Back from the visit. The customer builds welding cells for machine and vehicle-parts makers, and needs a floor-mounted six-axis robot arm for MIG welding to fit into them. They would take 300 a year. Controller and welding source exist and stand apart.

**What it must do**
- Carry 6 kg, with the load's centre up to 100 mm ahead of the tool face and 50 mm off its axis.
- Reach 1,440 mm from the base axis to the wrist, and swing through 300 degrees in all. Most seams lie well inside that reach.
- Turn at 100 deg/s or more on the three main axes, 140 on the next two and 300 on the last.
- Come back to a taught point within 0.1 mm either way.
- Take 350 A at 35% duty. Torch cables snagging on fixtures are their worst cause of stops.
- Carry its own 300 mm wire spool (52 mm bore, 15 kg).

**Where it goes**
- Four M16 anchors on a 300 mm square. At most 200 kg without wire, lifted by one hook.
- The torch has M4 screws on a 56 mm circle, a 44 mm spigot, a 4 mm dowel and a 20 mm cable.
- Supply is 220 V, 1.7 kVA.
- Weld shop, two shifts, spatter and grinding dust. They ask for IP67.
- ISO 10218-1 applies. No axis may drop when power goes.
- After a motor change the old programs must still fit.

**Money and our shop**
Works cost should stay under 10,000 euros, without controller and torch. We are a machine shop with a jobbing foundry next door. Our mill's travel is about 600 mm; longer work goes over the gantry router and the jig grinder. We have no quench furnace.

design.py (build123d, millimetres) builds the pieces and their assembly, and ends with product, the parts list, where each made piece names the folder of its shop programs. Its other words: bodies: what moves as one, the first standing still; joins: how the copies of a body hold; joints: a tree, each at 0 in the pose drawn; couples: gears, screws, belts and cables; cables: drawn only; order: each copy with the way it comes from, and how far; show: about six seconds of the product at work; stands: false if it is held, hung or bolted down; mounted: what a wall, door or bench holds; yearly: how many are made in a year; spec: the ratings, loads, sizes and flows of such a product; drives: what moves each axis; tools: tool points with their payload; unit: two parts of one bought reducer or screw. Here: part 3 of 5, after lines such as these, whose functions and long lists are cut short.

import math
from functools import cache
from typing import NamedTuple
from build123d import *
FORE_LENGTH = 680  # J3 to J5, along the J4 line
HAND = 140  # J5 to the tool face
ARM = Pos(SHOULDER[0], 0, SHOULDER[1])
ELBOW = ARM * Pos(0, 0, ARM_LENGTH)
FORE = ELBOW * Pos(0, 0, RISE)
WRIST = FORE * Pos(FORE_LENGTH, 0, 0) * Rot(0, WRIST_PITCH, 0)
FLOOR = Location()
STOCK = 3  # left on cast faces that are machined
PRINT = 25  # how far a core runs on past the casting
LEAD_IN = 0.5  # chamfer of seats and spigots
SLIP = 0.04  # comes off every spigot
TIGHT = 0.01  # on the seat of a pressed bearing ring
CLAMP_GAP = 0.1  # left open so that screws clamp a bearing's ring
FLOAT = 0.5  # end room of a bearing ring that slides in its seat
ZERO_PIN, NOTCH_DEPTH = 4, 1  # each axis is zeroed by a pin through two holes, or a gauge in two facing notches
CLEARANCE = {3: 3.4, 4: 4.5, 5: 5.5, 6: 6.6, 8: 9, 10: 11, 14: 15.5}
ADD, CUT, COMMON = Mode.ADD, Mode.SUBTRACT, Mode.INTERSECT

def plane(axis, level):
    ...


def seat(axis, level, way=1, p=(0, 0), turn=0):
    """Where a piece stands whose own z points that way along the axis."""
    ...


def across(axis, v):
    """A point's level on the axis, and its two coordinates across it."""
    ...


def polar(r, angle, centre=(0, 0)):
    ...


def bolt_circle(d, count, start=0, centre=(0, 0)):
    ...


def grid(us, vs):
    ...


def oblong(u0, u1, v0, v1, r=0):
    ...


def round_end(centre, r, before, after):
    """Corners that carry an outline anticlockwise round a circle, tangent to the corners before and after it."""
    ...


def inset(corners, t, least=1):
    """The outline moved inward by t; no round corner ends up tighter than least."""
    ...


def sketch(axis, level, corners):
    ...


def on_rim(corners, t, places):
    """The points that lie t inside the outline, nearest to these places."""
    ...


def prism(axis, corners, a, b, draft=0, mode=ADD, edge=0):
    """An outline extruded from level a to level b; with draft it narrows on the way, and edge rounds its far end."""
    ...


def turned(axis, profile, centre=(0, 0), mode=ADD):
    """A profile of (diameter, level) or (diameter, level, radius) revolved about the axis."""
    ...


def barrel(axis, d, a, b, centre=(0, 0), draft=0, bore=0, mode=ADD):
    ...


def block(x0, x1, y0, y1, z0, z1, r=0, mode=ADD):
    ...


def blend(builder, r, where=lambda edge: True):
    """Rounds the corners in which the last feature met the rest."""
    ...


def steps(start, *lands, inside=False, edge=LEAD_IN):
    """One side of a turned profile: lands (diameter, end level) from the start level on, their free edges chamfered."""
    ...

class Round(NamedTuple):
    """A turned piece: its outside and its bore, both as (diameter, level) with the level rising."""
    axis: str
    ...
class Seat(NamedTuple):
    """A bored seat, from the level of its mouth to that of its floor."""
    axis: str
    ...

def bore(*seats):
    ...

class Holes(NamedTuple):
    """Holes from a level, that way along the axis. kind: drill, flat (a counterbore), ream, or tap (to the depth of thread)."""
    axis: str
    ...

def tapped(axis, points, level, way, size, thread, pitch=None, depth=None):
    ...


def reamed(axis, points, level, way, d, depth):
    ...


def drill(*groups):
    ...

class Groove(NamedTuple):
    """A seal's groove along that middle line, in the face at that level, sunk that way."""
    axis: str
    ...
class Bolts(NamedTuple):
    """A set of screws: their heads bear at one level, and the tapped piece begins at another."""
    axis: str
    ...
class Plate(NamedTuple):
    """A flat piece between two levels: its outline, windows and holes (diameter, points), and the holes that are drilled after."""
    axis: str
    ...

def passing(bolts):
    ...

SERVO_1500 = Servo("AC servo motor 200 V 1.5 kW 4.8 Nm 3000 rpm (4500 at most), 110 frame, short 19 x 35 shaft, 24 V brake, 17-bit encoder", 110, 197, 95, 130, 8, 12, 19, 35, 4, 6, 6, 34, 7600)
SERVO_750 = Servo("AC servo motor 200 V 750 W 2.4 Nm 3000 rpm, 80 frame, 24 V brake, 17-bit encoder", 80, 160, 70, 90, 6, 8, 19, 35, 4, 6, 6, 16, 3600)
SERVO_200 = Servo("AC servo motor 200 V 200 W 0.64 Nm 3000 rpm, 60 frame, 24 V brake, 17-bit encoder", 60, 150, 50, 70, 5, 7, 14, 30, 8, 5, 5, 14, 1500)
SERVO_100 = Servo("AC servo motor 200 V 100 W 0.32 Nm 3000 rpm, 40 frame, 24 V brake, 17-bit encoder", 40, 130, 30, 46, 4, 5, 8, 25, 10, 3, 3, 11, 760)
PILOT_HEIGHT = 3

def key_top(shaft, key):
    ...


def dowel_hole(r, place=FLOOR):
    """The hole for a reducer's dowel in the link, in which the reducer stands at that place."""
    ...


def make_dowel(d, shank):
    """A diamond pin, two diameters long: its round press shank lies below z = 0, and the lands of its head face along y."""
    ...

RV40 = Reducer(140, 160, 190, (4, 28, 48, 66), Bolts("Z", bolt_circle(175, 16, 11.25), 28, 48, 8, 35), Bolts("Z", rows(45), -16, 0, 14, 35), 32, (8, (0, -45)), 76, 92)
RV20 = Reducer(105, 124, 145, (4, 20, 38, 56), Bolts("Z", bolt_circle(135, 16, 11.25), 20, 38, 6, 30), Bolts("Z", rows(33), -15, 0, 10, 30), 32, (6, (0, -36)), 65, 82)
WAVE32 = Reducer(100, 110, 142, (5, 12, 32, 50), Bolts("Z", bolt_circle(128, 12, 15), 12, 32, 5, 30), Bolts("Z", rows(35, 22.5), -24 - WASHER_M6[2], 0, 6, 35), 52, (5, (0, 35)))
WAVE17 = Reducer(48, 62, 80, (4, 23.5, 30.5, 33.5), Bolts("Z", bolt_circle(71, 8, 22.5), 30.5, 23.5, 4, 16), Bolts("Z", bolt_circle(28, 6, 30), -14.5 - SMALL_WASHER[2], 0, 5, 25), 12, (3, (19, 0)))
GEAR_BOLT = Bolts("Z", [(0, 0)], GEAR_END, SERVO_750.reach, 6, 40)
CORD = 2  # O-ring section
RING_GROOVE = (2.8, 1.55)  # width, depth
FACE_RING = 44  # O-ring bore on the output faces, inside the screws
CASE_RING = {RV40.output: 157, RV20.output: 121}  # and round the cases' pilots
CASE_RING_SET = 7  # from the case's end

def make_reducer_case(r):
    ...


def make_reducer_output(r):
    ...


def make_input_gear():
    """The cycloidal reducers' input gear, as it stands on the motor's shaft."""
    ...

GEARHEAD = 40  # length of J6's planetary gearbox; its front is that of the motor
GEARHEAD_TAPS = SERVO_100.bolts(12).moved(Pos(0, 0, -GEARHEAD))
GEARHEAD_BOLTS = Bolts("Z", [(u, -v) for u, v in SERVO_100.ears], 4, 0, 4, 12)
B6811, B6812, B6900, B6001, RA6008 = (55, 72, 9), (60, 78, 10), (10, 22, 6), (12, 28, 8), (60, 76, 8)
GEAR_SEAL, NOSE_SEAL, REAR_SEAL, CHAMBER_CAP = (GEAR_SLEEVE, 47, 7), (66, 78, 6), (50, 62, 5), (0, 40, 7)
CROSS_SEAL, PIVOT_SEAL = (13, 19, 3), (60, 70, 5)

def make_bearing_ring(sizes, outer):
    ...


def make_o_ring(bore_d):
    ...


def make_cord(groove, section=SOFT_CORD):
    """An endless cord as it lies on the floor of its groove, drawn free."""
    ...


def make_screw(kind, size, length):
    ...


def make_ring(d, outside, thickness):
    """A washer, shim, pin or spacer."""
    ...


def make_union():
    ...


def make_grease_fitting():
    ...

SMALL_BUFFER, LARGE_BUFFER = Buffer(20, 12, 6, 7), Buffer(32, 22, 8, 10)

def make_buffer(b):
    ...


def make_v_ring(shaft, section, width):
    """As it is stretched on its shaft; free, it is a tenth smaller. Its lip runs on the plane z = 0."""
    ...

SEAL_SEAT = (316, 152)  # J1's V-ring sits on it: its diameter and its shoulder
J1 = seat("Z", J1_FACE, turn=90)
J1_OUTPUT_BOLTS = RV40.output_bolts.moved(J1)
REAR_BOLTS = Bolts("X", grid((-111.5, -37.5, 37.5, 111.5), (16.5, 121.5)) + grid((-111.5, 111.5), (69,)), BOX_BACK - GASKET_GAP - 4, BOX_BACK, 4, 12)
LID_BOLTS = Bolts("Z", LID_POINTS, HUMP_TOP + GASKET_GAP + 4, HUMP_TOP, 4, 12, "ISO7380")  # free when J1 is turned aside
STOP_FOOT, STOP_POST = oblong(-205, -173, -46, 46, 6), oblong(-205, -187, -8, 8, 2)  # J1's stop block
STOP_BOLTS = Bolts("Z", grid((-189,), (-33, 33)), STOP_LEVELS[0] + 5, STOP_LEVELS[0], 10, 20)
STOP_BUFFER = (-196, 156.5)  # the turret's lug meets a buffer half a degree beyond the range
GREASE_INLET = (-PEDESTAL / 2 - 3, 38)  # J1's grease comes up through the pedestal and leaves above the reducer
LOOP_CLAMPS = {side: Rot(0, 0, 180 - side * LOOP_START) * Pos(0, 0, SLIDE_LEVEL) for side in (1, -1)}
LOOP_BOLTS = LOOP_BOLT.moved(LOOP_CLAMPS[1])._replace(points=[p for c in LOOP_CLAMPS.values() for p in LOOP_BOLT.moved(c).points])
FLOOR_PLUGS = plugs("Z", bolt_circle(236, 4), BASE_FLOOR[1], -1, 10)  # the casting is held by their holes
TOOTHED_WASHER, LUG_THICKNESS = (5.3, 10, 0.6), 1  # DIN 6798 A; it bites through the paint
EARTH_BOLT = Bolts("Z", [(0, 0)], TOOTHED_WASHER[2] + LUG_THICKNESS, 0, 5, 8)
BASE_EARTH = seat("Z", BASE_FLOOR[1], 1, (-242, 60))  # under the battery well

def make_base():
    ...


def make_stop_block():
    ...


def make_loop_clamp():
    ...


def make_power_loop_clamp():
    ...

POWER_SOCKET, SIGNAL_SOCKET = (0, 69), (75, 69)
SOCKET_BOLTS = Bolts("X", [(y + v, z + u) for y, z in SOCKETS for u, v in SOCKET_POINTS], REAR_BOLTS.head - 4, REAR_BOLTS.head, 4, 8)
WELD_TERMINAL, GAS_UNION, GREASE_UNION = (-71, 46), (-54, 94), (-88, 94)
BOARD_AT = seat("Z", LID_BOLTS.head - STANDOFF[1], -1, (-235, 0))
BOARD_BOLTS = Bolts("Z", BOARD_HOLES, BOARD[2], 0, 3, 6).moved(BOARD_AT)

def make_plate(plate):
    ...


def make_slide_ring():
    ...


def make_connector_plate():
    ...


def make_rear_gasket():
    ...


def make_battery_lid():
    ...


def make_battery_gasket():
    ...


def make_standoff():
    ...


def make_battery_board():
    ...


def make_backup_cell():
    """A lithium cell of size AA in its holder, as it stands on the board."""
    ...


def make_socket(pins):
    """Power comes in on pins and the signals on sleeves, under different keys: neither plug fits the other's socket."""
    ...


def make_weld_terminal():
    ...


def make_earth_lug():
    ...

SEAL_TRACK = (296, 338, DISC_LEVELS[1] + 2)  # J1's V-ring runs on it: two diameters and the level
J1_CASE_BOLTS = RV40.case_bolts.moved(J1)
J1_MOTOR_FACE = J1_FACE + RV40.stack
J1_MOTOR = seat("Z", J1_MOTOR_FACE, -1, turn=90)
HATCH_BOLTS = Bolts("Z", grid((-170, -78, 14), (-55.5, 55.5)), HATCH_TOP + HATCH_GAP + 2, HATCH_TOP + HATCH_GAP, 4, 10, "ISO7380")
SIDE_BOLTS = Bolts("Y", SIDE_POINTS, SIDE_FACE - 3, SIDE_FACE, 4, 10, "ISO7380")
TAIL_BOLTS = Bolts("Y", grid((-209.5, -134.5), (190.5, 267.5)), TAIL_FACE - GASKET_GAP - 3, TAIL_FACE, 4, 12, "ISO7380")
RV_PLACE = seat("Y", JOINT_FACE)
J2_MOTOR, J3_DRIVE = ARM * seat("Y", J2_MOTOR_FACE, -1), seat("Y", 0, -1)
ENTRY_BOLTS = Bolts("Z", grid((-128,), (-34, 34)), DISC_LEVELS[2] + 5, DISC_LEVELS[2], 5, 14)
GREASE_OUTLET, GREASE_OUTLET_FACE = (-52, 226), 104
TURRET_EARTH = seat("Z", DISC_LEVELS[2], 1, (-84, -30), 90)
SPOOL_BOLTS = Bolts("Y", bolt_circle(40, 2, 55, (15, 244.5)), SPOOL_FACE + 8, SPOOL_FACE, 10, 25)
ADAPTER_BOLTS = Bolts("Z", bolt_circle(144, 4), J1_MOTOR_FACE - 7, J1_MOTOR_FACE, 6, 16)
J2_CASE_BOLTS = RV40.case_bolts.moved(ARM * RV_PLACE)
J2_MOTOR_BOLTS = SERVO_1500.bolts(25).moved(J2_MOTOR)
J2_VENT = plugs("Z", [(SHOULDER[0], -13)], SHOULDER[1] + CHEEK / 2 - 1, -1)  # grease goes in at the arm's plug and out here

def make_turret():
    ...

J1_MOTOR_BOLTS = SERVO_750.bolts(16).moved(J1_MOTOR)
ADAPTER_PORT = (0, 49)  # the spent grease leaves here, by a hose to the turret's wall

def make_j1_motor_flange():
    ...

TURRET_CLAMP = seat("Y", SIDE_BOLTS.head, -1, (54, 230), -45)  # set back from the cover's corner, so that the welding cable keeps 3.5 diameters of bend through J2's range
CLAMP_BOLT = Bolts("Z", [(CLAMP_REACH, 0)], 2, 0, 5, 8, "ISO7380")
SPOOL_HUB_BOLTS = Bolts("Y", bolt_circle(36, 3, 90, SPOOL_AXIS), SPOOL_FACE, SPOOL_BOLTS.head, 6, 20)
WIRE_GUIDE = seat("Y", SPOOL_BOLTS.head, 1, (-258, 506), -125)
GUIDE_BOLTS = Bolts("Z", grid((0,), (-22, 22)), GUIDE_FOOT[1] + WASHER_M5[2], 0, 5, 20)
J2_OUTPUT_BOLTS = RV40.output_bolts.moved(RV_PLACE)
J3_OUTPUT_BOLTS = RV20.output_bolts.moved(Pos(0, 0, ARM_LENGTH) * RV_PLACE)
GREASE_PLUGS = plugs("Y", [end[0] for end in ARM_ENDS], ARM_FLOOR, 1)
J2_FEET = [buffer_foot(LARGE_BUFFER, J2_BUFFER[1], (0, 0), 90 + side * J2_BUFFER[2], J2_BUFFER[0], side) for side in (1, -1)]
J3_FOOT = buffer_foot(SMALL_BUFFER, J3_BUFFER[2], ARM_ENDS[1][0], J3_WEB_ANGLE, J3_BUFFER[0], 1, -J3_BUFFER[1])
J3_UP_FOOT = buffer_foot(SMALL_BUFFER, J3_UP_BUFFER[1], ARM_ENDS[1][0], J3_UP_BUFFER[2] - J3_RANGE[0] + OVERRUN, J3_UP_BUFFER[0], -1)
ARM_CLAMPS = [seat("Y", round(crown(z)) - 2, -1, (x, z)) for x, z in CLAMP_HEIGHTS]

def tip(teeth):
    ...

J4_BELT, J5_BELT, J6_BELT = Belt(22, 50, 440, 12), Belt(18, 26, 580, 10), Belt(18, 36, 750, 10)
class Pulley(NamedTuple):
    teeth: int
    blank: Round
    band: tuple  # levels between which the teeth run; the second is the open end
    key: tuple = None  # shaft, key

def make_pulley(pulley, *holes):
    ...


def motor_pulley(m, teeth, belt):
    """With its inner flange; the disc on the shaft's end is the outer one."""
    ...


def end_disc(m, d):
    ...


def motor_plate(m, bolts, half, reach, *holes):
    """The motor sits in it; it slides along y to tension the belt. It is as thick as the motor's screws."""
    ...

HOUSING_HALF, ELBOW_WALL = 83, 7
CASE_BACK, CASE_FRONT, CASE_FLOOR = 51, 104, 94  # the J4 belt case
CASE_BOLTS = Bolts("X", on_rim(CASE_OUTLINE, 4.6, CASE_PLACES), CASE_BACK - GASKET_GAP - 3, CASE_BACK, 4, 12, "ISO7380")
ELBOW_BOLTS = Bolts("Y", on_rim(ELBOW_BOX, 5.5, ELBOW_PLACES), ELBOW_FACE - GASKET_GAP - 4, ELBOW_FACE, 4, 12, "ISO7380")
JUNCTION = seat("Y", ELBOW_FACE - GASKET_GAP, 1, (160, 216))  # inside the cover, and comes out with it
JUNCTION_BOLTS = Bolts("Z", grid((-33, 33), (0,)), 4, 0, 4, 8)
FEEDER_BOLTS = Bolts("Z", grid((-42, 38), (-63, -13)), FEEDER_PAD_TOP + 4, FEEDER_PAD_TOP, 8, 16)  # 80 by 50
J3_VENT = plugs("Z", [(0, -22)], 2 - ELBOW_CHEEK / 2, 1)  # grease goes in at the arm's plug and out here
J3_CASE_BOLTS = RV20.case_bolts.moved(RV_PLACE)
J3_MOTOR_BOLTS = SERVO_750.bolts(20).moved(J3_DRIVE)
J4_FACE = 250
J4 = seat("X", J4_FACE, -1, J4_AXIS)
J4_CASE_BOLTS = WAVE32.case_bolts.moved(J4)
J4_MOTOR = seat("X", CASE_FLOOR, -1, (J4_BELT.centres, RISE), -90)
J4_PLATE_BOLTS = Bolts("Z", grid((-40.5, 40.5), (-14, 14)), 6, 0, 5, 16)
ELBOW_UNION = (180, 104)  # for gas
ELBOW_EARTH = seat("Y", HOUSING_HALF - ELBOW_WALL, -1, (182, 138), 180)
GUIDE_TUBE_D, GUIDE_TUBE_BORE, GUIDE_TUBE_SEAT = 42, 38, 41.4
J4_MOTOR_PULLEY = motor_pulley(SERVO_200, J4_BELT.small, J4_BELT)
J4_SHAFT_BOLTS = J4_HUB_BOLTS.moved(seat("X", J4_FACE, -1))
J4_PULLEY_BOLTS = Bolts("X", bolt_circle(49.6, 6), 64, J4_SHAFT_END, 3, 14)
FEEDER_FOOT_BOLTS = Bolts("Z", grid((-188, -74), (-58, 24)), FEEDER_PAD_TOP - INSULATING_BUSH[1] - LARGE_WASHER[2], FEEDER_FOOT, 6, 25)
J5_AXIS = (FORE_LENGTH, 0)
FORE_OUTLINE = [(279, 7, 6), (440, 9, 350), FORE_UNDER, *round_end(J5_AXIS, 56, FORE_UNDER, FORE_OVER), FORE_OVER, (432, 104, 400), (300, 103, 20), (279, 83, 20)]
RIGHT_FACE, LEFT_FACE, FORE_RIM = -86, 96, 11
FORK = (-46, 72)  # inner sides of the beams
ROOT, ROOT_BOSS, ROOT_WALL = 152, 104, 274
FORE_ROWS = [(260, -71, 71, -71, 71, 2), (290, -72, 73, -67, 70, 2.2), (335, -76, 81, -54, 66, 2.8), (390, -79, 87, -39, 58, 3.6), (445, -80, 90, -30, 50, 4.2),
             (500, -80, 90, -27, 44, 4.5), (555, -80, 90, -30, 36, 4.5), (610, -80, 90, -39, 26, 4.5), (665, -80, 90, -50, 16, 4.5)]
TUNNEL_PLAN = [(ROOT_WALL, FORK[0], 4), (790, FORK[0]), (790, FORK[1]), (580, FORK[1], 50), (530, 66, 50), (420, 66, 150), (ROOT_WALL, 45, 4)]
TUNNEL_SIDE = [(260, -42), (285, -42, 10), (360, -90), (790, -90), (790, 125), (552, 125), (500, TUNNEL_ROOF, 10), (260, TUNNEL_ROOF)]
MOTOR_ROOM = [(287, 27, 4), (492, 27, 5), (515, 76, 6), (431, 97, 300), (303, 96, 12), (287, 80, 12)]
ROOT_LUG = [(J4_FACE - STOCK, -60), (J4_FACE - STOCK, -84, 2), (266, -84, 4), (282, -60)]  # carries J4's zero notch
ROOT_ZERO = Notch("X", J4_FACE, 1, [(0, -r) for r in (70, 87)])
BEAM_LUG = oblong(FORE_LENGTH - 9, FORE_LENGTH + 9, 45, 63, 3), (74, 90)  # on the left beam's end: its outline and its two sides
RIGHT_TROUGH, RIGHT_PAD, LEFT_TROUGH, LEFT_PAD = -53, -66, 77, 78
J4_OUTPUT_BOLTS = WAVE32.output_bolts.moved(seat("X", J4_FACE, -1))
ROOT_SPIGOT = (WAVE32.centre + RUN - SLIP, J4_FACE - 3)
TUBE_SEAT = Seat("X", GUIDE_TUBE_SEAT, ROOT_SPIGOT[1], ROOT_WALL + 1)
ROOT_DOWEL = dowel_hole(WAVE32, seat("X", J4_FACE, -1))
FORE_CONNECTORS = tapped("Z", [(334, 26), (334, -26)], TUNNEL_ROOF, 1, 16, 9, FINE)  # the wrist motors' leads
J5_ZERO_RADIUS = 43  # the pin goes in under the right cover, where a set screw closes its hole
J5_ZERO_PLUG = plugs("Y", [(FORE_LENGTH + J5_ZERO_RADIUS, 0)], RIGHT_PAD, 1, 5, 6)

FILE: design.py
J5_ZERO_HOLES = [reamed("Y", J5_ZERO_PLUG.points, RIGHT_PAD, 1, ZERO_PIN, FORK[0] - RIGHT_PAD + 1), J5_ZERO_PLUG.tap()]


def wrist_motor(belt, height, face, way):
    slope = math.degrees(math.asin(height / belt.centres))
    return seat("Y", face, way, polar(belt.centres, 180 - slope, J5_AXIS), 90 + way * slope)


J5_MOTOR, J6_GEARHEAD = wrist_motor(J5_BELT, 51, RIGHT_PAD, -1), wrist_motor(J6_BELT, 55, LEFT_PAD, 1)
J6_MOTOR = J6_GEARHEAD * Pos(0, 0, -GEARHEAD)
PLATE_BOLTS = Bolts("Z", grid((-27.5, 27.5), (-11, 11)), 4.8, 0, 4, 12)
MOTOR_PLATE = motor_plate(SERVO_100, PLATE_BOLTS, 32.5, 22, passing(GEARHEAD_BOLTS))

J5 = seat("Y", RIGHT_PAD + WAVE17.levels[1], -1, J5_AXIS)
J5_CASE_BOLTS = WAVE17.case_bolts.moved(J5)
J5_BOSS = 92  # is faced round both of J5's seats
J5_SEAT = Seat("Y", WAVE17.body, RIGHT_PAD, FORK[0] + 1, J5_AXIS)
SUPPORT_SEAT = Seat("Y", B6812[1], 88, 88 - B6812[2] - FLOAT, J5_AXIS)
SUPPORT_BORE = Seat("Y", PIVOT_SEAL[1], SUPPORT_SEAT.floor, FORK[1] - 1, J5_AXIS)  # the pivot's seal is pressed in flush with its mouth
COVER_RIM, COVER_FLANGE, COVER_WALL, COVER_STOCK = 5, 9, 4.5, 1.5  # the rim's thickness and width
COVER_HEIGHT = {-1: 18, 1: 20}  # right and left: each leaves 3 over the screws of its pulleys
COVER_POINTS = on_rim(FORE_OUTLINE, 4, [(310, 103), (527, 82), (720, 40), (680, -56), (520, -10), (292, 7)])
COVER_GROOVES = {side: Groove("Y", inset(FORE_OUTLINE, 8.5, least=6), 0, side) for side in COVER_HEIGHT}
RIGHT_BOLTS = Bolts("Y", COVER_POINTS, RIGHT_FACE - COVER_RIM, RIGHT_FACE, 4, 12, "ISO7380")
LEFT_BOLTS = Bolts("Y", COVER_POINTS, LEFT_FACE + COVER_RIM, LEFT_FACE, 4, 12, "ISO7380")


def seen_from_side(place, corners):
    """An outline about a motor's axis, in the forearm's x and z."""
    return [(*across("Y", (place * Pos(u, v, 0)).position)[1], r) for u, v, r in corners]


MOTOR_PADS = [seen_from_side(m, oblong(-33.5, 33.5, -26, 26, 6)) for m in (J5_MOTOR, J6_GEARHEAD)]
MOTOR_WINDOWS = [seen_from_side(m, oblong(-22, 22, -23, 39, 4)) for m in (J5_MOTOR, J6_GEARHEAD)]


def fore_section(x, y0, y1, z0, z1, fullness):
    """A full oval across the forearm, tallest on the middle plane."""
    points = []
    for k in range(24):
        c, s = polar(1, 15 * k + 7.5)
        reach = (abs(c) ** fullness + abs(s) ** fullness) ** (-1 / fullness)
        points.append((x, c * reach * (y1 if c > 0 else -y0), (z0 + z1) / 2 + s * reach * (z1 - z0) / 2))
    return Face(Wire([Edge.make_spline(points, periodic=True, parameters=list(range(25)))]))


@cache
def fore_skin():
    with BuildPart() as p:
        for face in (RIGHT_FACE - STOCK, LEFT_FACE + STOCK):
            loft([sketch("Y", 0, inset(FORE_OUTLINE, -2.5)), sketch("Y", face, FORE_OUTLINE)], ruled=True)
        loft([fore_section(*row) for row in FORE_ROWS])
        blend(p, 4)
        turned("X", [(0, ROOT_SPIGOT[1] - 2), (ROOT_BOSS - 2, ROOT_SPIGOT[1] - 2), (ROOT_BOSS, J4_FACE), (ROOT, J4_FACE), (ROOT, 261), (ROOT - 6, 264), (ROOT - 6, 270), (0, 270)])
        prism("Y", ROOT_LUG, -8, 8)
        prism("Y", BEAM_LUG[0], *BEAM_LUG[1])
    return p.part


@cache
def fore_cores():
    trough = inset(FORE_OUTLINE, FORE_RIM, least=4)
    with BuildPart() as right:
        prism("Y", trough, RIGHT_TROUGH, RIGHT_FACE - PRINT)
        prism("Y", MOTOR_PADS[0], RIGHT_TROUGH, RIGHT_PAD - STOCK, mode=CUT)
        barrel("Y", 100, RIGHT_TROUGH, RIGHT_PAD - STOCK, J5_AXIS, mode=CUT)
    with BuildPart() as left:
        prism("Y", trough, LEFT_TROUGH, LEFT_FACE + PRINT)
        prism("Y", MOTOR_PADS[1], LEFT_TROUGH, LEFT_PAD + STOCK, mode=CUT)
        barrel("Y", J5_BOSS - 1, LEFT_TROUGH, SUPPORT_SEAT.mouth + STOCK, J5_AXIS, mode=CUT)
    with BuildPart() as p:
        prism("Z", TUNNEL_PLAN, -100, 130)
        prism("Y", TUNNEL_SIDE, -100, 100, mode=COMMON)
        prism("Y", MOTOR_ROOM, FORK[0] - 1, 67)
        for window in MOTOR_WINDOWS:
            prism("Y", window, RIGHT_FACE, LEFT_FACE)
        barrel("Y", WAVE17.body - 6, RIGHT_FACE, 0, J5_AXIS)
        barrel("Y", SUPPORT_BORE.d - 6, 0, LEFT_FACE, J5_AXIS)
        barrel("X", GUIDE_TUBE_SEAT - 6, J4_FACE - PRINT, ROOT_WALL + 5)
        add([right.part, left.part])
    return [p.part]


def make_forearm():
    with BuildPart() as p:
        add(fore_skin())
        add(fore_cores(), mode=CUT)
        block(260, 760, RIGHT_FACE - 10, RIGHT_FACE, -80, 130, mode=CUT)
        block(260, 760, LEFT_FACE, LEFT_FACE + 10, -80, 130, mode=CUT)
        d, end = ROOT_SPIGOT
        turned("X", [(0, end), (d - 2 * LEAD_IN, end), (d, end + LEAD_IN), (d, J4_FACE), (ROOT + 24, J4_FACE), (ROOT + 24, end - 10), (0, end - 10)], mode=CUT)
        for pad, level, face in zip(MOTOR_PADS, (RIGHT_PAD, LEFT_PAD), (RIGHT_FACE, LEFT_FACE)):
            prism("Y", inset(pad, -0.5), level, face, mode=CUT)
        barrel("Y", J5_BOSS, RIGHT_PAD, RIGHT_FACE, J5_AXIS, mode=CUT)
        barrel("Y", J5_BOSS, SUPPORT_SEAT.mouth, LEFT_FACE, J5_AXIS, mode=CUT)
        bore(J5_SEAT, SUPPORT_SEAT, SUPPORT_BORE, TUBE_SEAT)
        ROOT_ZERO.cut()
        drill(J4_OUTPUT_BOLTS.clear(), ROOT_DOWEL, FORE_CONNECTORS, *J5_ZERO_HOLES)
        drill(J5_CASE_BOLTS.tap(), RIGHT_BOLTS.tap(), LEFT_BOLTS.tap(), PLATE_BOLTS.moved(J5_MOTOR).tap(), PLATE_BOLTS.moved(J6_GEARHEAD).tap())
    return p.part


@cache
def cover_skin(side):
    """A forearm cover with the stock on its rim, which lies at y = 0; side is -1 for the right one."""
    with BuildPart() as p:
        top = -COVER_HEIGHT[side]
        prism("Y", inset(FORE_OUTLINE, -0.2), COVER_STOCK, -COVER_RIM, 2)
        loft([sketch("Y", -COVER_RIM + 1, inset(FORE_OUTLINE, COVER_FLANGE - 0.3)), sketch("Y", top + 2, inset(FORE_OUTLINE, COVER_FLANGE + 2))], ruled=True)
        loft([sketch("Y", top + 2, inset(FORE_OUTLINE, COVER_FLANGE + 2)), sketch("Y", top, inset(FORE_OUTLINE, COVER_FLANGE + 4.5))], ruled=True)
        if side > 0:
            mirror(about=Plane.XZ, mode=Mode.REPLACE)
    return p.part


@cache
def cover_core(side):
    with BuildPart() as p:
        loft([sketch("Y", -side * level, inset(FORE_OUTLINE, COVER_FLANGE + t)) for level, t in ((STOCK + 10, 0.2), (COVER_WALL - COVER_HEIGHT[side], 6.5))], ruled=True)
    return p.part


def cover_holes(side):
    return Holes("Y", COVER_POINTS, 0, side, CLEARANCE[4], COVER_RIM + 0.5)


def make_forearm_cover(side):
    with BuildPart() as p:
        add(cover_skin(side))
        add(cover_core(side), mode=CUT)
        block(260, 760, 0, -10 * side, -80, 130, mode=CUT)
        COVER_GROOVES[side].cut()
        drill(cover_holes(side))
    return p.part


def make_right_cover():
    return make_forearm_cover(-1)


def make_left_cover():
    return make_forearm_cover(1)


GUIDE_TUBE = Round("X", steps(36, (GUIDE_TUBE_D, ROOT_SPIGOT[1] - 0.5), (GUIDE_TUBE_SEAT + 0.05, ROOT_WALL), edge=0.4), steps(36, (GUIDE_TUBE_BORE, ROOT_WALL), inside=True, edge=0.6))
MOTOR_PULLEY = motor_pulley(SERVO_100, J5_BELT.small, J5_BELT)
PULLEY_END = MOTOR_PULLEY.band[1]
WRIST_BELT_LEVEL = sum(MOTOR_PULLEY.band) / 2
END_DISC = end_disc(SERVO_100, 33)
J5_PULLEY = Pulley(J5_BELT.large, Round("Z", steps(12, (tip(J5_BELT.large), PULLEY_END), edge=0.3), steps(12, (8, PULLEY_END), inside=True, edge=0.3)), (11.5, PULLEY_END), (8, 3))
CROSS_KEY = (10, 3)
J6_PULLEY = Pulley(J6_BELT.large, Round("Z", steps(13, (tip(J6_BELT.large), PULLEY_END), edge=0.3), steps(13, (34, 17), (CROSS_KEY[0], PULLEY_END), inside=True, edge=0.3)), (12.5, PULLEY_END), CROSS_KEY)


def make_forearm_gasket():
    return make_cord(COVER_GROOVES[1])


def make_guide_tube():
    with BuildPart() as p:
        GUIDE_TUBE.revolve()
    return p.part


def make_motor_plate():
    return make_plate(MOTOR_PLATE)


def make_pulley_disc():
    return make_plate(END_DISC)


def make_motor_pulley():
    return make_pulley(MOTOR_PULLEY)


def make_j5_pulley():
    return make_pulley(J5_PULLEY)


def make_j6_pulley():
    return make_pulley(J6_PULLEY)


# ================================================================ wrist, from the point where J4, J5 and J6 meet
WRIST_D, WRIST_BACK, WRIST_FRONT = 114, 78, 128
MODULE, PINION_TEETH, GEAR_TEETH = 1, 17, 87
BACKLASH = 0.02  # off each spur gear: they are hobbed in steel tempered to 30 HRC and then nitrided, so no quench moves their teeth; the nose's jack screws set the mesh
MITRE_BACKLASH = 0.01  # off each of the bought, lapped mitre gears; the carrier's shim sets their mesh
PINION_AXIS = (MODULE * (PINION_TEETH + GEAR_TEETH) / 2, 0)
LOBE = 36
RIGHT_CHEEK, LEFT_CHEEK = (-44, -26), (28, 70)
RIGHT_HUB, LEFT_HUB = 62, 72
GEAR_ROOM = Seat("X", 92, WRIST_FRONT, 96)
REAR_SEAL_SEAT = Seat("X", REAR_SEAL[1], GEAR_ROOM.floor, GEAR_ROOM.floor - REAR_SEAL[2] - 0.5)
SLEEVE_BORE = Seat("X", 52, REAR_SEAL_SEAT.floor, WRIST_BACK - 1)
PINION_SEAT = Seat("X", B6001[1], WRIST_FRONT, GEAR_ROOM.floor - B6001[2], PINION_AXIS, 0)
PINION_BORE = reamed("X", [PINION_AXIS], WRIST_FRONT, -1, B6900[1], WRIST_FRONT - 12)
CHAMBER = Seat("Y", CHAMBER_CAP[1], LEFT_CHEEK[1], LEFT_CHEEK[0] + 2)
CHAMBER_WAY = Seat("Y", 38, CHAMBER.floor, RIGHT_CHEEK[1] - 2, edge=0)
J5_OUTPUT = Pos(-FORE_LENGTH, 0, 0) * J5
J5_OUTPUT_BOLTS = WAVE17.output_bolts.moved(J5_OUTPUT)
J5_SPIGOT = Seat("Y", WAVE17.output, RIGHT_CHEEK[0], J5_OUTPUT_BOLTS.face)
J5_DOWEL = dowel_hole(WAVE17, J5_OUTPUT)
WRIST_ZERO = reamed("Y", [(J5_ZERO_RADIUS, 0)], RIGHT_CHEEK[0] + 1, 1, ZERO_PIN, 8)
CARRIER_BOLTS = Bolts("Y", bolt_circle(50, 4, 45), 84.5, LEFT_CHEEK[1], 4, 25)
CARRIER_SHIM = Plate("Y", oblong(-29.5, 29.5, -29.5, 29.5, 29.5), LEFT_CHEEK[1], LEFT_CHEEK[1] + 0.5, (), [(CHAMBER.d + 0.5, [(0, 0)]), passing(CARRIER_BOLTS)])  # picked from 0.3 to 0.7
NOSE_FRONT = HAND - 6
NOSE_CIRCLE, NOSE_SCALLOP = 103, (8, 3)  # the screws' heads stand in open scallops: width, depth
NOSE_ANGLES = range(30, 360, 30)  # the lobe takes the twelfth place
NOSE_BOLTS = Bolts("X", [polar(NOSE_CIRCLE / 2, a) for a in NOSE_ANGLES], NOSE_FRONT - NOSE_SCALLOP[1], WRIST_FRONT, 4, 12)
J6_ZERO = reamed("X", bolt_circle(NOSE_CIRCLE, 2, 105), NOSE_FRONT, -1, ZERO_PIN, NOSE_FRONT - WRIST_FRONT + 0.5)  # a gauge joins them to the tool's dowel
NOSE_PLAY = 0.3  # round its spigot: two jack screws push the gear up to the pinion before the nose is screwed tight
JACKS = [Rot(a, 0, 0) * seat("Y", 0, 1, (122, 0)) for a in (165, 195)]
JACK_SCREW = (4, 10)
JACK_HOLE = tapped("Z", [(0, 0)], WRIST_D / 2, -1, JACK_SCREW[0], 12.5)
PINION_KEEPERS = Bolts("X", [polar(17.2, a, PINION_AXIS) for a in (139, 221)], GEAR_ROOM.floor + 0.8, GEAR_ROOM.floor, 4, 8, "ISO7380")
# Grease goes in at the back of the mitres' chamber, along the pinion through its open bearings, and out of the gear's room; set screws close both holes
GREASE_PORTS = [seat("X", -LEFT_HUB / 2, -1, (47, 0)), Rot(-60, 0, 0) * seat("Y", WRIST_D / 2, 1, (105, 0))]
PORT_PLUG = (6, 8)
PORT_HOLES = [tapped("Z", [(0, 0)], 0, -1, PORT_PLUG[0], 10, depth=wall + 1) for wall in ((LEFT_HUB - CHAMBER.d) / 2, (WRIST_D - GEAR_ROOM.d) / 2)]
WRIST_FRONT_HOLES = [PINION_BORE, NOSE_BOLTS.tap(), PINION_KEEPERS.tap()]


def cheek_outline(hub, half):
    corners = [(WRIST_BACK + 10, half), (WRIST_BACK + 10, -half)]
    return [*round_end((0, 0), hub / 2, corners[0], corners[1]), corners[1], corners[0]]


@cache
def wrist_skin():
    with BuildPart() as p:
        turned("X", [(0, WRIST_BACK), (WRIST_D, WRIST_BACK, 8), (WRIST_D, WRIST_FRONT + STOCK), (0, WRIST_FRONT + STOCK)])
        prism("Y", cheek_outline(RIGHT_HUB, 24), RIGHT_CHEEK[0] + 1, RIGHT_CHEEK[1])
        blend(p, 3)
        prism("Y", cheek_outline(LEFT_HUB - 2, 24), LEFT_CHEEK[0], 44)
        blend(p, 3)
        barrel("X", LOBE, 20, WRIST_FRONT + STOCK, PINION_AXIS)
        blend(p, 3)
        barrel("Y", LEFT_HUB, LEFT_CHEEK[0], LEFT_CHEEK[1] + STOCK - 1)
        barrel("Y", RIGHT_HUB - 4, RIGHT_CHEEK[0] + 2, RIGHT_CHEEK[0] - STOCK + 1)
    return p.part


@cache
def wrist_cores():
    with BuildPart() as room:
        turned("X", [(0, WRIST_BACK - PRINT), (SLEEVE_BORE.d - 6, WRIST_BACK - PRINT), (SLEEVE_BORE.d - 6, GEAR_ROOM.floor + STOCK), (GEAR_ROOM.d - 6, GEAR_ROOM.floor + STOCK),
                     (GEAR_ROOM.d - 6, WRIST_FRONT + PRINT), (0, WRIST_FRONT + PRINT)])
    with BuildPart() as chamber:
        barrel("Y", CHAMBER_WAY.d - 6, LEFT_CHEEK[0] - 15, LEFT_CHEEK[1] + PRINT)
        barrel("X", PINION_BORE.d - 5, 0, WRIST_FRONT + PRINT, PINION_AXIS)
        block(GEAR_ROOM.floor + STOCK, WRIST_FRONT + PRINT, 40, PINION_AXIS[0], -8, 8)
    return [room.part, chamber.part]


def make_wrist_body():
    with BuildPart() as p:
        add(wrist_skin())
        add(wrist_cores(), mode=CUT)
        block(WRIST_FRONT, WRIST_FRONT + 10, -80, 80, -80, 80, mode=CUT)
        barrel("Y", RIGHT_HUB, RIGHT_CHEEK[0], RIGHT_CHEEK[0] - 10, mode=CUT)
        barrel("Y", LEFT_HUB + 2, LEFT_CHEEK[1], LEFT_CHEEK[1] + 10, mode=CUT)
        bore(GEAR_ROOM, REAR_SEAL_SEAT, SLEEVE_BORE, PINION_SEAT, CHAMBER, CHAMBER_WAY, J5_SPIGOT)
        drill(*WRIST_FRONT_HOLES, CARRIER_BOLTS.tap(), J5_OUTPUT_BOLTS.clear(), J5_DOWEL, WRIST_ZERO)
        with Locations(*JACKS):
            drill(JACK_HOLE)
        for place, hole in zip(GREASE_PORTS, PORT_HOLES):
            with Locations(place):
                drill(hole)
    return p.part


def flank(teeth, r, backlash):
    """Half the angle of an involute tooth at radius r."""
    pressure = math.radians(20)
    base, involute = MODULE * teeth / 2 * math.cos(pressure), lambda a: math.tan(a) - a
    return math.degrees((math.pi / 2 - backlash / MODULE) / teeth + involute(pressure) - involute(math.acos(min(base / r, 1))))


def cut_teeth(teeth, a, b):
    """Involute gaps about x, with a tooth on +y."""
    pitch, half = MODULE * teeth / 2, 180 / teeth
    radii = [pitch + MODULE * k for k in (-1.25, -0.6, 0, 0.6, 1.35)]
    with BuildSketch() as gap:
        with BuildLine():
            sides = [Spline(*(polar(r, half + side * (half - flank(teeth, r, BACKLASH))) for r in radii)) for side in (1, -1)]
            Line(sides[0] @ 0, sides[1] @ 0)
            Line(sides[0] @ 1, sides[1] @ 1)
        make_face()
    with BuildSketch(plane("X", a)) as gaps:
        with PolarLocations(0, teeth):
            add(gap.sketch)
    extrude(gaps.sketch, b - a, dir=(1, 0, 0), mode=CUT)


MITRE_TEETH, MITRE_BACK, MITRE_BORE, MITRE_HUB, MITRE_PIN = 20, 24, 8, 15, (3, 19)  # pin: diameter, distance from the apex


@cache
def make_mitre_gear():
    """One of a matched pair of mitre gears, module 1; the cone's apex is the origin."""
    cone, virtual, inner = MODULE * MITRE_TEETH / math.sqrt(2), MITRE_TEETH * math.sqrt(2), 0.7
    heel = lambda up, v=0, f=1: Vector((cone + up) / math.sqrt(2), v, (cone - up) / math.sqrt(2)) * f
    side = [(up, (cone + up) * math.sin(math.radians(flank(virtual, cone + up, MITRE_BACKLASH)))) for up in (-1.5, -0.7, 0, 0.5, 0.95)]
    with BuildPart() as tooth:
        loft([Face(Wire.make_polygon([heel(up, v, f) for up, v in side] + [heel(up, -v, f) for up, v in side[::-1]])) for f in (inner, 1)], ruled=True)
    with BuildPart() as p:
        toe, root, back = heel(-1.25, f=inner + 0.003), heel(-1.25, f=0.997), heel(-3, f=0.997)
        turned("Z", [(MITRE_BORE, toe.Z + 1), (2 * toe.X - 2, toe.Z + 1), (2 * toe.X, toe.Z), (2 * root.X, root.Z), (2 * back.X, back.Z), (MITRE_HUB, back.Z), (MITRE_HUB, MITRE_BACK - 1),
                     (MITRE_HUB - 2, MITRE_BACK), (MITRE_BORE + 0.6, MITRE_BACK), (MITRE_BORE, MITRE_BACK - 0.3)])
        with PolarLocations(0, MITRE_TEETH, 90 / MITRE_TEETH):
            add(tooth.part)
        barrel("X", MITRE_PIN[0], -10, 10, (0, MITRE_PIN[1]), mode=CUT)
    return p.part


GEAR_BAND, PINION_BAND = (100, 110), (99.5, 111)
J6_BEARING = 116  # its rear face
PINION_SHAFT = Round("X", steps(10, (MITRE_BORE - 0.02, MITRE_BACK + 0.1), (B6900[0] + TIGHT, MITRE_BACK + B6900[2] + 1), (11.8, PINION_SEAT.floor - 1), (B6001[0] + TIGHT, GEAR_ROOM.floor),
                                (14, PINION_BAND[0]), (MODULE * (PINION_TEETH + 2), PINION_BAND[1]), edge=0.3))
PINION_PIN = Holes("Y", [(MITRE_PIN[1], 0)], 5, -1, MITRE_PIN[0], 10)
SPACER_START = MITRE_BACK + B6900[2]
SPACER = Round("X", steps(SPACER_START, (14, SPACER_START + 2), (16, PINION_SEAT.floor), edge=0.2), [(12.1, SPACER_START), (12.1, PINION_SEAT.floor)])
FLANGE_D, FLANGE_BORE = 66, 44
FLANGE_BOLTS = Bolts("X", bolt_circle(54, 8, 22.5), HAND - 3.5, J6_BEARING + 5, 3, 20)
LINER_COLLAR = (47, FLANGE_BOLTS.face - 2)
GEAR_SHAFT = Round("X", steps(WRIST_BACK, (REAR_SEAL[0], GEAR_BAND[0]), (MODULE * (GEAR_TEETH + 2), GEAR_BAND[1]), (65, J6_BEARING), (RA6008[0] - 0.01, FLANGE_BOLTS.face), edge=0.3),
                   steps(WRIST_BACK, (FLANGE_BORE, LINER_COLLAR[1]), (LINER_COLLAR[0], FLANGE_BOLTS.face), inside=True, edge=0.3))
LINER = Round("X", steps(WRIST_BACK - 3, (FLANGE_BORE - 0.2, LINER_COLLAR[1]), (LINER_COLLAR[0] - 0.2, FLANGE_BOLTS.face), edge=0.2),
              steps(WRIST_BACK - 3, (FLANGE_BORE - 5, FLANGE_BOLTS.face), inside=True, edge=0.8))  # the torch cable bends over its mouth; the flange shuts it in
FLANGE_BACK = FLANGE_BOLTS.face + CLAMP_GAP
TOOL_FLANGE = Round("X", steps(FLANGE_BACK, (RA6008[0] - 0.01, J6_BEARING + RA6008[2]), (FLANGE_D, HAND), edge=0.3), steps(FLANGE_BACK, (FLANGE_BORE, HAND), inside=True))
TOOL_BOLTS = Bolts("X", bolt_circle(56, 4, 45), HAND + 9, HAND, 4, 16)
TOOL_TAPS = TOOL_BOLTS._replace(points=[p for p in bolt_circle(56, 8) if p[1] < 27]).tap()  # M4 on a 56 circle; the dowel takes the eighth place
TOOL_DOWEL = reamed("X", [(0, 28)], HAND, -1, 4, 8)
FLANGE_HOLES = [FLANGE_BOLTS.sunk(HAND - FLANGE_BOLTS.head), FLANGE_BOLTS.clear(), TOOL_TAPS, TOOL_DOWEL]
NOSE_BACK = J6_BEARING + CLAMP_GAP
KEEPER_BOLTS = Bolts("X", bolt_circle(84, 6, 30), J6_BEARING - 3, NOSE_BACK, 3, 8, "ISO7380")
KEEPER_RING = Plate("X", oblong(-45.5, 45.5, -45.5, 45.5, 45.5), KEEPER_BOLTS.head, J6_BEARING, (), [(71, [(0, 0)]), passing(KEEPER_BOLTS)])
NOSE_NECK = [(55, -19, 7), (55, 19, 7)]
NOSE_OUTLINE = [*round_end((0, 0), WRIST_D / 2, NOSE_NECK[1], NOSE_NECK[0]), NOSE_NECK[0], *round_end(PINION_AXIS, LOBE / 2, *NOSE_NECK), NOSE_NECK[1]]
NOSE_SPIGOT = GEAR_ROOM.d - NOSE_PLAY
NOSE_BEARING_SEAT = Seat("X", RA6008[1], NOSE_BACK, J6_BEARING + RA6008[2])
NOSE_BORE = Seat("X", 71, NOSE_BEARING_SEAT.floor, WRIST_FRONT + 1, edge=0)
NOSE_SEAL_SEAT = Seat("X", NOSE_SEAL[1], NOSE_FRONT, NOSE_FRONT - NOSE_SEAL[2])
CROSS_BEARINGS = (PINION_AXIS[0] + MITRE_BACK, 88)  # their inner faces
CROSS_COLLAR = (13, CROSS_BEARINGS[0] + B6900[2], CROSS_BEARINGS[1])  # the pulley's screw clamps on it; the outer rings slide, and their shoulder is 0.05 shorter
CROSS_SEAL_FLOOR = CROSS_COLLAR[2] - 2  # the seal runs on the collar, and keeps the chamber's grease from the belt
CARRIER_FLANGE = SUPPORT_SEAT.mouth + 2
CARRIER = Round("Y", steps(LEFT_CHEEK[1] - 3.5, (CHAMBER.d - SLIP, CARRIER_SHIM.b), (B6812[0] + TIGHT, SUPPORT_SEAT.mouth), (65, CARRIER_FLANGE), (30, CROSS_BEARINGS[1] + B6900[2]), edge=0.3),
                steps(LEFT_CHEEK[1] - 3.5, (26, CROSS_BEARINGS[0] - 1), (B6900[1], CROSS_COLLAR[1] + 0.05), (CROSS_SEAL[1], CROSS_SEAL_FLOOR), (16, CROSS_SEAL_FLOOR + 1.2), (19, CROSS_COLLAR[2]),
                      (B6900[1], CROSS_BEARINGS[1] + B6900[2]), inside=True, edge=0.3))
CARRIER_HOLES = [CARRIER_BOLTS.sunk(CARRIER_FLANGE - CARRIER_BOLTS.head), CARRIER_BOLTS.clear()]
J6_PULLEY_AT = seat("Y", LEFT_PAD)
CROSS_SHOULDER = LEFT_PAD + J6_PULLEY.blank.bore[2][1]
CROSS_END = LEFT_PAD + SERVO_100.reach
CROSS_SHAFT = Round("Y", steps(PINION_AXIS[0] + 10, (MITRE_BORE - 0.02, CROSS_BEARINGS[0] + 0.1), (B6900[0] + TIGHT, CROSS_COLLAR[1]), (CROSS_COLLAR[0], CROSS_COLLAR[2]),
                               (B6900[0] + TIGHT, CROSS_SHOULDER - 0.5), (CROSS_KEY[0] - 0.02, CROSS_END), edge=0.3))
CROSS_PIN = Holes("X", [(PINION_AXIS[0] + MITRE_PIN[1], 0)], 5, -1, MITRE_PIN[0], 10)
CROSS_TAP = tapped("Y", [(0, 0)], CROSS_END, -1, 3, 8)
CROSS_KEY_START = CROSS_SHOULDER + 1
CROSS_KEYSEAT = oblong(CROSS_KEY_START - CROSS_KEY[1] / 2, CROSS_END + CROSS_KEY[1], -CROSS_KEY[1] / 2, CROSS_KEY[1] / 2, CROSS_KEY[1] / 2)
KEYSEAT_FLOOR = key_top(*CROSS_KEY) - CROSS_KEY[1]


def make_pinion_shaft():
    with BuildPart() as p:
        PINION_SHAFT.revolve()
        cut_teeth(PINION_TEETH, *PINION_BAND)
        drill(PINION_PIN)
    return p.part


def make_bearing_spacer():
    with BuildPart() as p:
        SPACER.revolve()
    return p.part


def make_gear_shaft():
    with BuildPart() as p:
        GEAR_SHAFT.revolve()
        cut_teeth(GEAR_TEETH, *GEAR_BAND)
        drill(FLANGE_BOLTS.tap())
    return p.part


def make_wrist_liner():
    with BuildPart() as p:
        LINER.revolve()
    return p.part


def make_tool_flange():
    with BuildPart() as p:
        TOOL_FLANGE.revolve()
        drill(*FLANGE_HOLES)
    return p.part


def make_keeper_ring():
    return make_plate(KEEPER_RING)


def make_wrist_nose():
    with BuildPart() as p:
        prism("X", NOSE_OUTLINE, WRIST_FRONT, NOSE_FRONT)
        turned("X", [(0, NOSE_BACK), (NOSE_SPIGOT - 2 * LEAD_IN, NOSE_BACK), (NOSE_SPIGOT, NOSE_BACK + LEAD_IN), (NOSE_SPIGOT, WRIST_FRONT), (0, WRIST_FRONT)])
        bore(NOSE_BEARING_SEAT, NOSE_BORE, NOSE_SEAL_SEAT)
        with BuildSketch(plane("X", NOSE_BOLTS.head)) as scallops:
            with Locations(*(Rot(0, 0, a) * Pos(NOSE_CIRCLE / 2 + 6, 0) for a in NOSE_ANGLES)):
                SlotCenterToCenter(12, NOSE_SCALLOP[0])
        extrude(scallops.sketch, NOSE_SCALLOP[1], mode=CUT)
        drill(NOSE_BOLTS.clear(), KEEPER_BOLTS.tap(), J6_ZERO)
    return p.part


def make_carrier_shim():
    return make_plate(CARRIER_SHIM)


def make_bevel_carrier():
    with BuildPart() as p:
        CARRIER.revolve()
        drill(*CARRIER_HOLES)
    return p.part


def make_cross_shaft():
    with BuildPart() as p:
        CROSS_SHAFT.revolve()
        prism("X", CROSS_KEYSEAT, KEYSEAT_FLOOR, 6, mode=CUT)
        drill(CROSS_PIN, CROSS_TAP)
    return p.part


def make_key():
    with BuildPart() as p:
        prism("X", oblong(CROSS_KEY_START, CROSS_END, -CROSS_KEY[1] / 2, CROSS_KEY[1] / 2), KEYSEAT_FLOOR, key_top(*CROSS_KEY))
    return p.part


# Collision sensor and torch
SENSOR = [(FLANGE_BORE - 0.1, HAND - 4), (FLANGE_BORE - 0.1, HAND), (66, HAND), (83, 160), (83, 204), (72, 214), (44, 221), (34, 224), (34, 232), (28, 234), (28, 240), (32, 241), (32, 250)]
TORCH_CABLE, TORCH_PLUG = 20, HAND + 10
COLLAR, NECK_BEND, NECK_RADIUS, NECK_ANGLE, NECK_END = (29, 250, 273), 302, 80, 28, 126
NECK_D, NOZZLE = 16, (17, 62)


def make_collision_sensor():
    with BuildPart() as p:
        turned("X", [(0, TORCH_PLUG), (30, TORCH_PLUG), (30, SENSOR[0][1]), *SENSOR, (0, SENSOR[-1][1])])
        drill(TOOL_BOLTS.sunk(76)._replace(d=7.5), TOOL_BOLTS.clear(), Holes("X", TOOL_DOWEL.points, HAND, 1, 4.05, 5, "flat"))
    return p.part


def make_torch_collar():
    with BuildPart() as p:
        Round("X", steps(COLLAR[1], (COLLAR[0] - 5, COLLAR[1] + 4), (COLLAR[0], COLLAR[2]), edge=1.5)).revolve()
        barrel("Y", 11, -20, 20, ((COLLAR[1] + COLLAR[2]) / 2 + 2, -12))  # clamp screw's boss
    return p.part


def make_torch_neck():
    with BuildPart() as p:
        with BuildLine(Plane.XZ) as path:
            straight = Line((COLLAR[2], 0), (NECK_BEND, 0))
            bend = JernArc(straight @ 1, straight % 1, NECK_RADIUS, -NECK_ANGLE)
            Line(bend @ 1, bend @ 1 + (bend % 1) * (NECK_END - NOZZLE[1] - 12))
        with BuildSketch(Plane.YZ.offset(COLLAR[2])):
            Circle(NECK_D / 2)
        sweep(path=path.line)
        with Locations(NOZZLE_AT):
            add(turned("X", [(0, 0), (NOZZLE[0], 0), (NOZZLE[0], NOZZLE[1] - 6), (NOZZLE[0] - 1.5, NOZZLE[1]), (12.5, NOZZLE[1]), (12.5, NOZZLE[1] - 25), (6, NOZZLE[1] - 25),
                             (5, NOZZLE[1] - 1), (0, NOZZLE[1] - 1)], mode=Mode.PRIVATE))
    return p.part


NOZZLE_AT = Pos(NECK_BEND, 0, -NECK_RADIUS) * Rot(0, NECK_ANGLE, 0) * Pos(NECK_END - NOZZLE[1] - 13, 0, NECK_RADIUS)


# ================================================================ where things stand
J2, J3 = ARM * RV_PLACE, ELBOW * RV_PLACE
J3_MOTOR = ELBOW * J3_DRIVE
J4_UNIT, J4_DRIVE = ELBOW * J4, ELBOW * J4_MOTOR
J5_UNIT, J5_DRIVE, J5_INPUT = FORE * J5, FORE * J5_MOTOR, FORE * seat("Y", RIGHT_PAD, -1, J5_AXIS)
J6_DRIVE, J6_SERVO, J6_INPUT = FORE * J6_GEARHEAD, FORE * J6_MOTOR, WRIST * J6_PULLEY_AT
PINION = WRIST * Pos(0, PINION_AXIS[0], 0)
SIDE_CLAMPS = [TURRET_CLAMP, *(ARM * c for c in ARM_CLAMPS)]
EARTHS = [BASE_EARTH, TURRET_EARTH, ELBOW * ELBOW_EARTH]
MOTORS = [J1_MOTOR, J2_MOTOR, J3_MOTOR, J4_DRIVE, J5_DRIVE, J6_SERVO]
SERVOS = [SERVO_750, SERVO_1500, SERVO_750, SERVO_200, SERVO_100, SERVO_100]
DISC_LEVEL = Pos(0, 0, PULLEY_END)
END_BOLT = Bolts("Z", [(0, 0)], PULLEY_END + 2, PULLEY_END, 3, 8)
J4_END_BOLT = Bolts("Z", [(0, 0)], J4_MOTOR_PULLEY.band[1] + 2, J4_MOTOR_PULLEY.band[1], 5, 12)

# Every set of screws: the body that carries it, where it stands, and its pattern. Those on reducers and on the stop block are class 12.9.
# All but the earth screws are set with thread-locker, which also seals through holes; it isn't drawn
SCREWS = {
    "Rear plate screw": ("base", FLOOR, REAR_BOLTS),
    "Socket screw": ("base", FLOOR, SOCKET_BOLTS),
    "Base earth screw": ("base", BASE_EARTH, EARTH_BOLT),
    "Battery lid screw": ("base", FLOOR, LID_BOLTS),
    "Floor plug": ("base", FLOOR, FLOOR_PLUGS),
    "J1 stop screw": ("base", FLOOR, STOP_BOLTS),
    "Loop clamp screw": ("base", FLOOR, LOOP_BOLTS),
    "Board screw": ("base", FLOOR, BOARD_BOLTS),
    "J1 output screw": ("base", FLOOR, J1_OUTPUT_BOLTS),
    "J1 case screw": ("turret", FLOOR, J1_CASE_BOLTS),
    "J1 flange screw": ("turret", FLOOR, ADAPTER_BOLTS),
    "J2 vent plug": ("turret", FLOOR, J2_VENT),
    "J1 motor screw": ("turret", FLOOR, J1_MOTOR_BOLTS),
    "J1 gear screw": ("J1 rotor", J1_MOTOR, GEAR_BOLT),
    "Entry frame screw": ("turret", FLOOR, ENTRY_BOLTS),
    "Turret earth screw": ("turret", TURRET_EARTH, EARTH_BOLT),
    "Turret lid screw": ("turret", FLOOR, HATCH_BOLTS),
    "Side cover screw": ("turret", FLOOR, SIDE_BOLTS),
    "Tail cover screw": ("turret", FLOOR, TAIL_BOLTS),
    "Turret clamp screw": ("turret", TURRET_CLAMP, CLAMP_BOLT),
    "Spool arm screw": ("turret", FLOOR, SPOOL_BOLTS),
    "Spool hub screw": ("turret", FLOOR, SPOOL_HUB_BOLTS),
    "Wire guide screw": ("turret", WIRE_GUIDE, GUIDE_BOLTS),
    "J2 case screw": ("turret", FLOOR, J2_CASE_BOLTS),
    "J2 motor screw": ("turret", FLOOR, J2_MOTOR_BOLTS),
    "J2 gear screw": ("J2 rotor", J2_MOTOR, GEAR_BOLT),
    "J2 output screw": ("upper arm", ARM, J2_OUTPUT_BOLTS),
    "J3 output screw": ("upper arm", ARM, J3_OUTPUT_BOLTS),
    "Grease plug": ("upper arm", ARM, GREASE_PLUGS),
    "Arm clamp screw": ("upper arm", ARM, CLAMP_BOLT.moved(ARM_CLAMPS[0])),
    "Upper clamp screw": ("upper arm", ARM, CLAMP_BOLT.moved(ARM_CLAMPS[1])),
    "J3 case screw": ("elbow", ELBOW, J3_CASE_BOLTS),
    "J3 vent plug": ("elbow", ELBOW, J3_VENT),
    "J3 motor screw": ("elbow", ELBOW, J3_MOTOR_BOLTS),
    "J3 gear screw": ("J3 rotor", J3_MOTOR, GEAR_BOLT),
    "J4 case screw": ("elbow", ELBOW, J4_CASE_BOLTS),
    "J4 plate screw": ("elbow", J4_DRIVE, J4_PLATE_BOLTS),
    "J4 motor screw": ("elbow", J4_DRIVE, SERVO_200.bolts(12)),
    "J4 disc screw": ("J4 rotor", J4_DRIVE, J4_END_BOLT),
    "J4 shaft screw": ("J4 input", FORE, J4_SHAFT_BOLTS),
    "J4 pulley screw": ("J4 input", FORE, J4_PULLEY_BOLTS),
    "Belt case screw": ("elbow", ELBOW, CASE_BOLTS),
    "Elbow earth screw": ("elbow", ELBOW * ELBOW_EARTH, EARTH_BOLT),
    "Elbow cover screw": ("elbow", ELBOW, ELBOW_BOLTS),
    "Junction screw": ("elbow", ELBOW * JUNCTION, JUNCTION_BOLTS),
    "Bracket screw": ("elbow", ELBOW, FEEDER_BOLTS),
    "Feeder screw": ("elbow", ELBOW, FEEDER_FOOT_BOLTS),
    "J4 output screw": ("forearm", FORE, J4_OUTPUT_BOLTS),
    "Zero hole plug": ("forearm", FORE, J5_ZERO_PLUG),
    "J5 case screw": ("forearm", FORE, J5_CASE_BOLTS),
    "J5 plate screw": ("forearm", J5_DRIVE, PLATE_BOLTS),
    "J6 plate screw": ("forearm", J6_DRIVE, PLATE_BOLTS),
    "J5 motor screw": ("forearm", J5_DRIVE, SERVO_100.bolts(10)),
    "J6 gearbox screw": ("forearm", J6_DRIVE, GEARHEAD_BOLTS),
    "J6 motor screw": ("forearm", J6_DRIVE, GEARHEAD_TAPS),
    "J5 disc screw": ("J5 rotor", J5_DRIVE, END_BOLT),
    "J5 pulley screw": ("J5 input", J5_INPUT, END_BOLT),
    "J6 disc screw": ("J6 gearbox shaft", J6_DRIVE, END_BOLT),
    "J6 pulley screw": ("J6 cross shaft", J6_INPUT, END_BOLT),
    "Right cover screw": ("forearm", FORE, RIGHT_BOLTS),
    "Left cover screw": ("forearm", FORE, LEFT_BOLTS),
    "J5 output screw": ("wrist", WRIST, J5_OUTPUT_BOLTS),
    "Carrier screw": ("wrist", WRIST, CARRIER_BOLTS),
    "Pinion keeper screw": ("wrist", WRIST, PINION_KEEPERS),
    "Keeper ring screw": ("wrist", WRIST, KEEPER_BOLTS),
    "Nose screw": ("wrist", WRIST, NOSE_BOLTS),
    "Tool flange screw": ("flange", WRIST, FLANGE_BOLTS),
    "Sensor screw": ("flange", WRIST, TOOL_BOLTS),
}


def screws(name):
    _, link, b = SCREWS[name]
    return [link * place * make_screw(b.kind, b.size, b.length) for place in b.places()]


def washers(name, sizes):
    _, link, b = SCREWS[name]
    return [link * place * Pos(0, 0, -sizes[2]) * make_ring(*sizes) for place in b.places()]


def dowel(r):
    """It is pressed home with its ridges on the line to the joint's axis, so the pilot alone centres the link.
    A cycloidal reducer's shaft takes its shank; at a strain-wave unit the link does, so that no press force passes the unit's bearing."""
    d, at = r.dowel
    shank, flip = (d, 180) if r.output in CASE_RING else (dowel_hole(r).thread, 0)
    return seat("Z", 0, 1, at, math.degrees(math.atan2(at[1], at[0]))) * Rot(flip, 0, 0) * make_dowel(d, shank)


def face_ring(bore_d):
    return Pos(0, 0, RING_GROOVE[1] - CORD / 2) * make_o_ring(bore_d)


def case_ring(r):
    return Pos(0, 0, r.levels[3] - CASE_RING_SET) * make_o_ring(CASE_RING[r.output])


SPRING_PIN = (1.8, MITRE_PIN[0] + 0.08, 14)  # 3.3 free
SEAL_LEVEL = Pos(0, 0, PILOT_HEIGHT + 1.5)  # its back to the motor
BEARINGS = {
    "6811": (B6811, FORE * seat("X", CASE_FLOOR)),
    "6812": (B6812, WRIST * seat("Y", SUPPORT_SEAT.floor + FLOAT)),
    "6900-2RS": (B6900, WRIST * seat("Y", CROSS_BEARINGS[1])),
    "6001": (B6001, PINION * seat("X", PINION_SEAT.floor)),
    "RA6008": (RA6008, WRIST * seat("X", J6_BEARING)),
}
SMALL_BEARINGS = [WRIST * seat("Y", CROSS_BEARINGS[0]), PINION * seat("X", MITRE_BACK)]


def ring(name, outer):
    return BEARINGS[name][1] * make_bearing_ring(BEARINGS[name][0], outer)


if __name__ == "__main__":
    motor_plate_piece, motor_pulley_piece, pulley_disc, forearm_gasket = make_motor_plate(), make_motor_pulley(), make_pulley_disc(), make_forearm_gasket()
    assembly = Compound(children=[
        FLOOR * make_base(),  # Base-1
        FLOOR * make_rear_gasket(),  # Rear gasket-1
        FLOOR * make_connector_plate(),  # Connector plate-1
        seat("X", REAR_BOLTS.head, -1, POWER_SOCKET, 90) * make_socket(True),  # Socket-1
        seat("X", REAR_BOLTS.head, -1, SIGNAL_SOCKET, 90) * make_socket(False),  # Signal socket-1
        seat("X", REAR_BOLTS.head, -1, WELD_TERMINAL) * make_weld_terminal(),  # Welding terminal-1
        seat("X", REAR_BOLTS.head, -1, GAS_UNION) * make_union(),  # Gas union-1
        ELBOW * seat("Y", HOUSING_HALF, 1, ELBOW_UNION) * make_union(),  # Gas union-2
        seat("X", REAR_BOLTS.head, -1, GREASE_UNION) * make_union(),  # Grease union-1
        seat("Y", GREASE_OUTLET_FACE, 1, GREASE_OUTLET) * make_union(),  # Grease union-2
        seat("X", GREASE_INLET[0], -1, (0, GREASE_INLET[1])) * make_grease_fitting(),  # Grease fitting-1
        seat("Z", J1_MOTOR_FACE, 1, ADAPTER_PORT) * make_grease_fitting(),  # Grease fitting-2
        FLOOR * make_slide_ring(),  # Slide ring-1
        LOOP_CLAMPS[1] * make_loop_clamp(),  # Loop clamp-1
        LOOP_CLAMPS[-1] * make_power_loop_clamp(),  # Power loop clamp-1
        *[place * make_ring(*TOOTHED_WASHER) for place in EARTHS],  # Toothed washer
        *[place * make_earth_lug() for place in EARTHS],  # Earth lug
        FLOOR * make_battery_gasket(),  # Battery gasket-1
        FLOOR * make_battery_lid(),  # Battery lid-1
        *[seat("Z", LID_BOLTS.head, -1, at) * make_standoff() for at in BOARD_BOLTS.points],  # Standoff
        BOARD_AT * make_battery_board(),  # Battery board-1
        BOARD_AT * make_backup_cell(),  # Backup cell-1
        FLOOR * make_stop_block(),  # Stop block-1
        *[seat("Y", side * STOP_POST[2][1], side, STOP_BUFFER) * make_buffer(SMALL_BUFFER) for side in (1, -1)],  # Small buffer
        ARM * J3_FOOT[0] * make_buffer(SMALL_BUFFER),  # Small buffer-3
        ARM * J3_UP_FOOT[0] * make_buffer(SMALL_BUFFER),  # Small buffer-4
        *[ARM * place * make_buffer(LARGE_BUFFER) for place, _ in J2_FEET],  # Large buffer
        seat("Z", SEAL_TRACK[2], -1) * make_v_ring(SEAL_SEAT[0], 6.5, SEAL_TRACK[2] - SEAL_SEAT[1]),  # J1 V-ring-1
        FLOOR * make_turret(),  # Turret-1
        FLOOR * make_j1_motor_flange(),  # J1 motor flange-1
        J1 * make_reducer_case(RV40),  # J1 reducer case-1
        J1 * make_reducer_output(RV40),  # J1 reducer shaft-1
        J1_MOTOR * make_input_gear(),  # J1 input gear-1
        J2 * make_reducer_case(RV40),  # J2 reducer case-1
        J2 * make_reducer_output(RV40),  # J2 reducer shaft-1
        J2_MOTOR * make_input_gear(),  # J2 input gear-1
        J3 * make_reducer_case(RV20),  # J3 reducer case-1
        J3 * make_reducer_output(RV20),  # J3 reducer shaft-1
        J3_MOTOR * make_input_gear(),  # J3 input gear-1
        *[place * face_ring(FACE_RING) for place in (J1, J2, J3)],  # Face O-ring
        *[place * dowel(RV40) for place in (J1, J2)],  # Dowel 8
        J3 * dowel(RV20),  # Dowel 6-1
        J4_UNIT * dowel(WAVE32),  # Dowel 5-1
        WRIST * J5_OUTPUT * dowel(WAVE17),  # Dowel 3-1
